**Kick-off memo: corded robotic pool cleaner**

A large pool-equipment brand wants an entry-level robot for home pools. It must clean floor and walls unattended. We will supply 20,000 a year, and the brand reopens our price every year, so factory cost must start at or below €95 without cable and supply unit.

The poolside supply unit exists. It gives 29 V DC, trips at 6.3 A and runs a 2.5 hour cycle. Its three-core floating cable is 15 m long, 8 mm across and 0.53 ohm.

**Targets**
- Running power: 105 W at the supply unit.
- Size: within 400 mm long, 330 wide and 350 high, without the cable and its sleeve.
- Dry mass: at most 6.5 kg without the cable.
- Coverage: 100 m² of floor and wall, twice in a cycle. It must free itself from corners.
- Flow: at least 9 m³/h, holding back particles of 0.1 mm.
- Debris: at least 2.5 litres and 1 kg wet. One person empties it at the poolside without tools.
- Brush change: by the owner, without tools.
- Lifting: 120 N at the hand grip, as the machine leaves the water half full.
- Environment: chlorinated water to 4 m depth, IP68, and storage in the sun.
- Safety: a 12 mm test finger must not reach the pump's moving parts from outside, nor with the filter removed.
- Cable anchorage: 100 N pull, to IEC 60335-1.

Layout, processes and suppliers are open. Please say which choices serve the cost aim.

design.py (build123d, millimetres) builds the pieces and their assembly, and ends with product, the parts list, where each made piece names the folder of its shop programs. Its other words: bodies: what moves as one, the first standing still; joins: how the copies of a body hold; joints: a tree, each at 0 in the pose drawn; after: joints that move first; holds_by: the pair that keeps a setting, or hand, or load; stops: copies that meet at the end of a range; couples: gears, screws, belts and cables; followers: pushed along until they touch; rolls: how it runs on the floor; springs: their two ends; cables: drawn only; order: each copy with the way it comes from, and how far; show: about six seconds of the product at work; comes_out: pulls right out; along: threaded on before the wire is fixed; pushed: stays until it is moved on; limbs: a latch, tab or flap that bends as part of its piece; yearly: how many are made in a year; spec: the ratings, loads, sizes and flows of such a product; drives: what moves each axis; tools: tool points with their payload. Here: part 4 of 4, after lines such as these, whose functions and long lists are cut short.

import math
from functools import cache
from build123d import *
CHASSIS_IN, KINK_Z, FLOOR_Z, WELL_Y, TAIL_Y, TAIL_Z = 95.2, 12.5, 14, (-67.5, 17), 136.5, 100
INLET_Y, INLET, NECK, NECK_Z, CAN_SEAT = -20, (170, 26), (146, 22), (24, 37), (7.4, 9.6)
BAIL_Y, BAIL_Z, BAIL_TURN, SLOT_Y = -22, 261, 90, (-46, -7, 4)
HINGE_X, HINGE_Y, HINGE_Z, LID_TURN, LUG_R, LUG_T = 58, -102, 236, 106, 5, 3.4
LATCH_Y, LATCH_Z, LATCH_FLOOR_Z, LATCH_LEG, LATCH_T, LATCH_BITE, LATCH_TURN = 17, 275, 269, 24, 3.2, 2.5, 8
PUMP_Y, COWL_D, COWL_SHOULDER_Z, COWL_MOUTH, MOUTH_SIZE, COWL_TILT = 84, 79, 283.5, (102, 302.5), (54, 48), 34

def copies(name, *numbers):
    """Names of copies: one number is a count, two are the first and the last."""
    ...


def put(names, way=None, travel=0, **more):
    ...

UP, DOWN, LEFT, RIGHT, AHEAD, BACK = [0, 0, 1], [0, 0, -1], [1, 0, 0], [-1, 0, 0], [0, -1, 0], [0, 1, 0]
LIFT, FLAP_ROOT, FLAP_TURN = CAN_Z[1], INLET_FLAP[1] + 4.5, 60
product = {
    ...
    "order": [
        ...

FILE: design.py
        {"group": "left rear", "steps": [put("Rear wheel-2"), put("Bush-5", RIGHT, 20), put("Bush-6", LEFT, 25)]},
        {"group": "lid", "steps": [
            put("Lid-1"), put("Latch spring-1", UP, 20), put("Latch-1", UP, 50), put("Latch pin-1", LEFT, 42),
            put("Bail-1", UP, 60), put(copies("Bail drag", 2), DOWN, 45), put("Bail pin-1", RIGHT, 40), put("Bail pin-2", LEFT, 40)]},
        {"group": "filter", "steps": [
            put(copies("Wide mesh", 2) + copies("Side mesh", 2)), put("Canister-1", DOWN, 190),  # it is moulded onto the meshes
            put("Inlet flap-1", UP, 200), put(copies("Flap screw", 3), UP, 200),
            put("@lid", path=[[0, LATCH_BITE + 0.4, 0], [0, 0, 50]]), put("Hinge pin-1", RIGHT, 15), put("Hinge pin-2", LEFT, 15)]},
        put("Chassis-1"), put(["Stub axle-1", "Bush-7"], LEFT, 45), put("Stub axle-2", RIGHT, 45), put("Pinion bush-1", RIGHT, 15), put("Drain flap-1", DOWN, 15), put(copies("Drain screw", 3), DOWN, 20),
        put("@block", UP, 105), put(copies("Block screw", 4), DOWN, 20), put("@pinion shaft", RIGHT, 60),  # while the coupling is in view
        put("Tub-1", UP, 150), put(copies("Tub screw", 2), UP, 50), put("Pump guard-1", UP, 60), put("Scoop-1", RIGHT, 40), put(copies("Scoop screw", 2), UP, 85),
        put("Sleeve-1", RIGHT, 15), put("@cable end", UP, 50), put("Cable clamp-1", UP, 20), put(copies("Clamp screw", 4), UP, 20), put(["Right float-1", "Left float-1"], UP, 65),
        put("@top", UP, 150), put(copies("Shell screw", 4), UP, 40),
        put("Propeller-1", UP, 70), put("Propeller washer-1", UP, 55), put("Propeller screw-1", UP, 60), put("Cowl-1", UP, 35), put(copies("Cowl screw", 2), UP, 30),
        put("@drums", AHEAD, 110), put("Front axle-1", LEFT, 260), put("Bush-1", RIGHT, 40), put("Bush-2", LEFT, 40), put("Brush mat-1", in_place="wound"),
        put("Check pawls-1", LEFT, 35), put(copies("Pawl screw", 2), LEFT, 20), put("Drive pawls-1", LEFT, 35),
        put("Front wheel-1", RIGHT, 35), put("Clutch wheel-1", LEFT, 35), put("@right rear", RIGHT, 40), put("@left rear", LEFT, 40),
        *(put([f"{name}-{k}", f"{name}-{k + 2}"], way, 30) for name in ("Axle washer", "Axle screw", "Hub cap") for k, way in ((1, RIGHT), (2, LEFT))),
        put("Right plate-1", RIGHT, 40), put(copies("Plate screw", 2), RIGHT, 50), put("Left plate-1", LEFT, 40), put(copies("Plate screw", 3, 4), LEFT, 50),
        put(copies("Track", 2), in_place="wound"),  # they are endless, and stretched over the wheels
        put("@filter", UP, LIFT + 20),  # with the bail raised, which is folded afterwards
    ],
    "show": [
        {"move": {"drive": 150, "propeller": 1200, "flap": FLAP_TURN}, "seconds": 0.5, "steady": True},
        {"move": {"drive": 1050, "propeller": 7200}, "seconds": 3, "steady": True},
        {"move": {"flap": 0, "bail": BAIL_TURN}, "seconds": 0.6}, {"move": {"lift": LIFT}, "seconds": 1},
        {"move": {"latch": LATCH_TURN}, "seconds": 0.3}, {"move": {"lid": LID_TURN}, "seconds": 0.8},
    ],
    "spec": {
        "grams": 5500,
        "size": [None, 355, 315], "volts": 29, "watts": 105, "ip": 68,
        "loads": [{"on": "Handle-1", "newtons": 120, "way": UP}, {"joint": "drive", "newton_metres": 1}],  # lifted out half full of water
        "flows": [{"of": "water", "bar": 0.1, "in": [0, INLET_Y, FLOOR_Z + 4], "out": [12, PUMP_Y - 12, COWL_SHOULDER_Z], "open": {"flap": FLAP_TURN}}],
    },
}
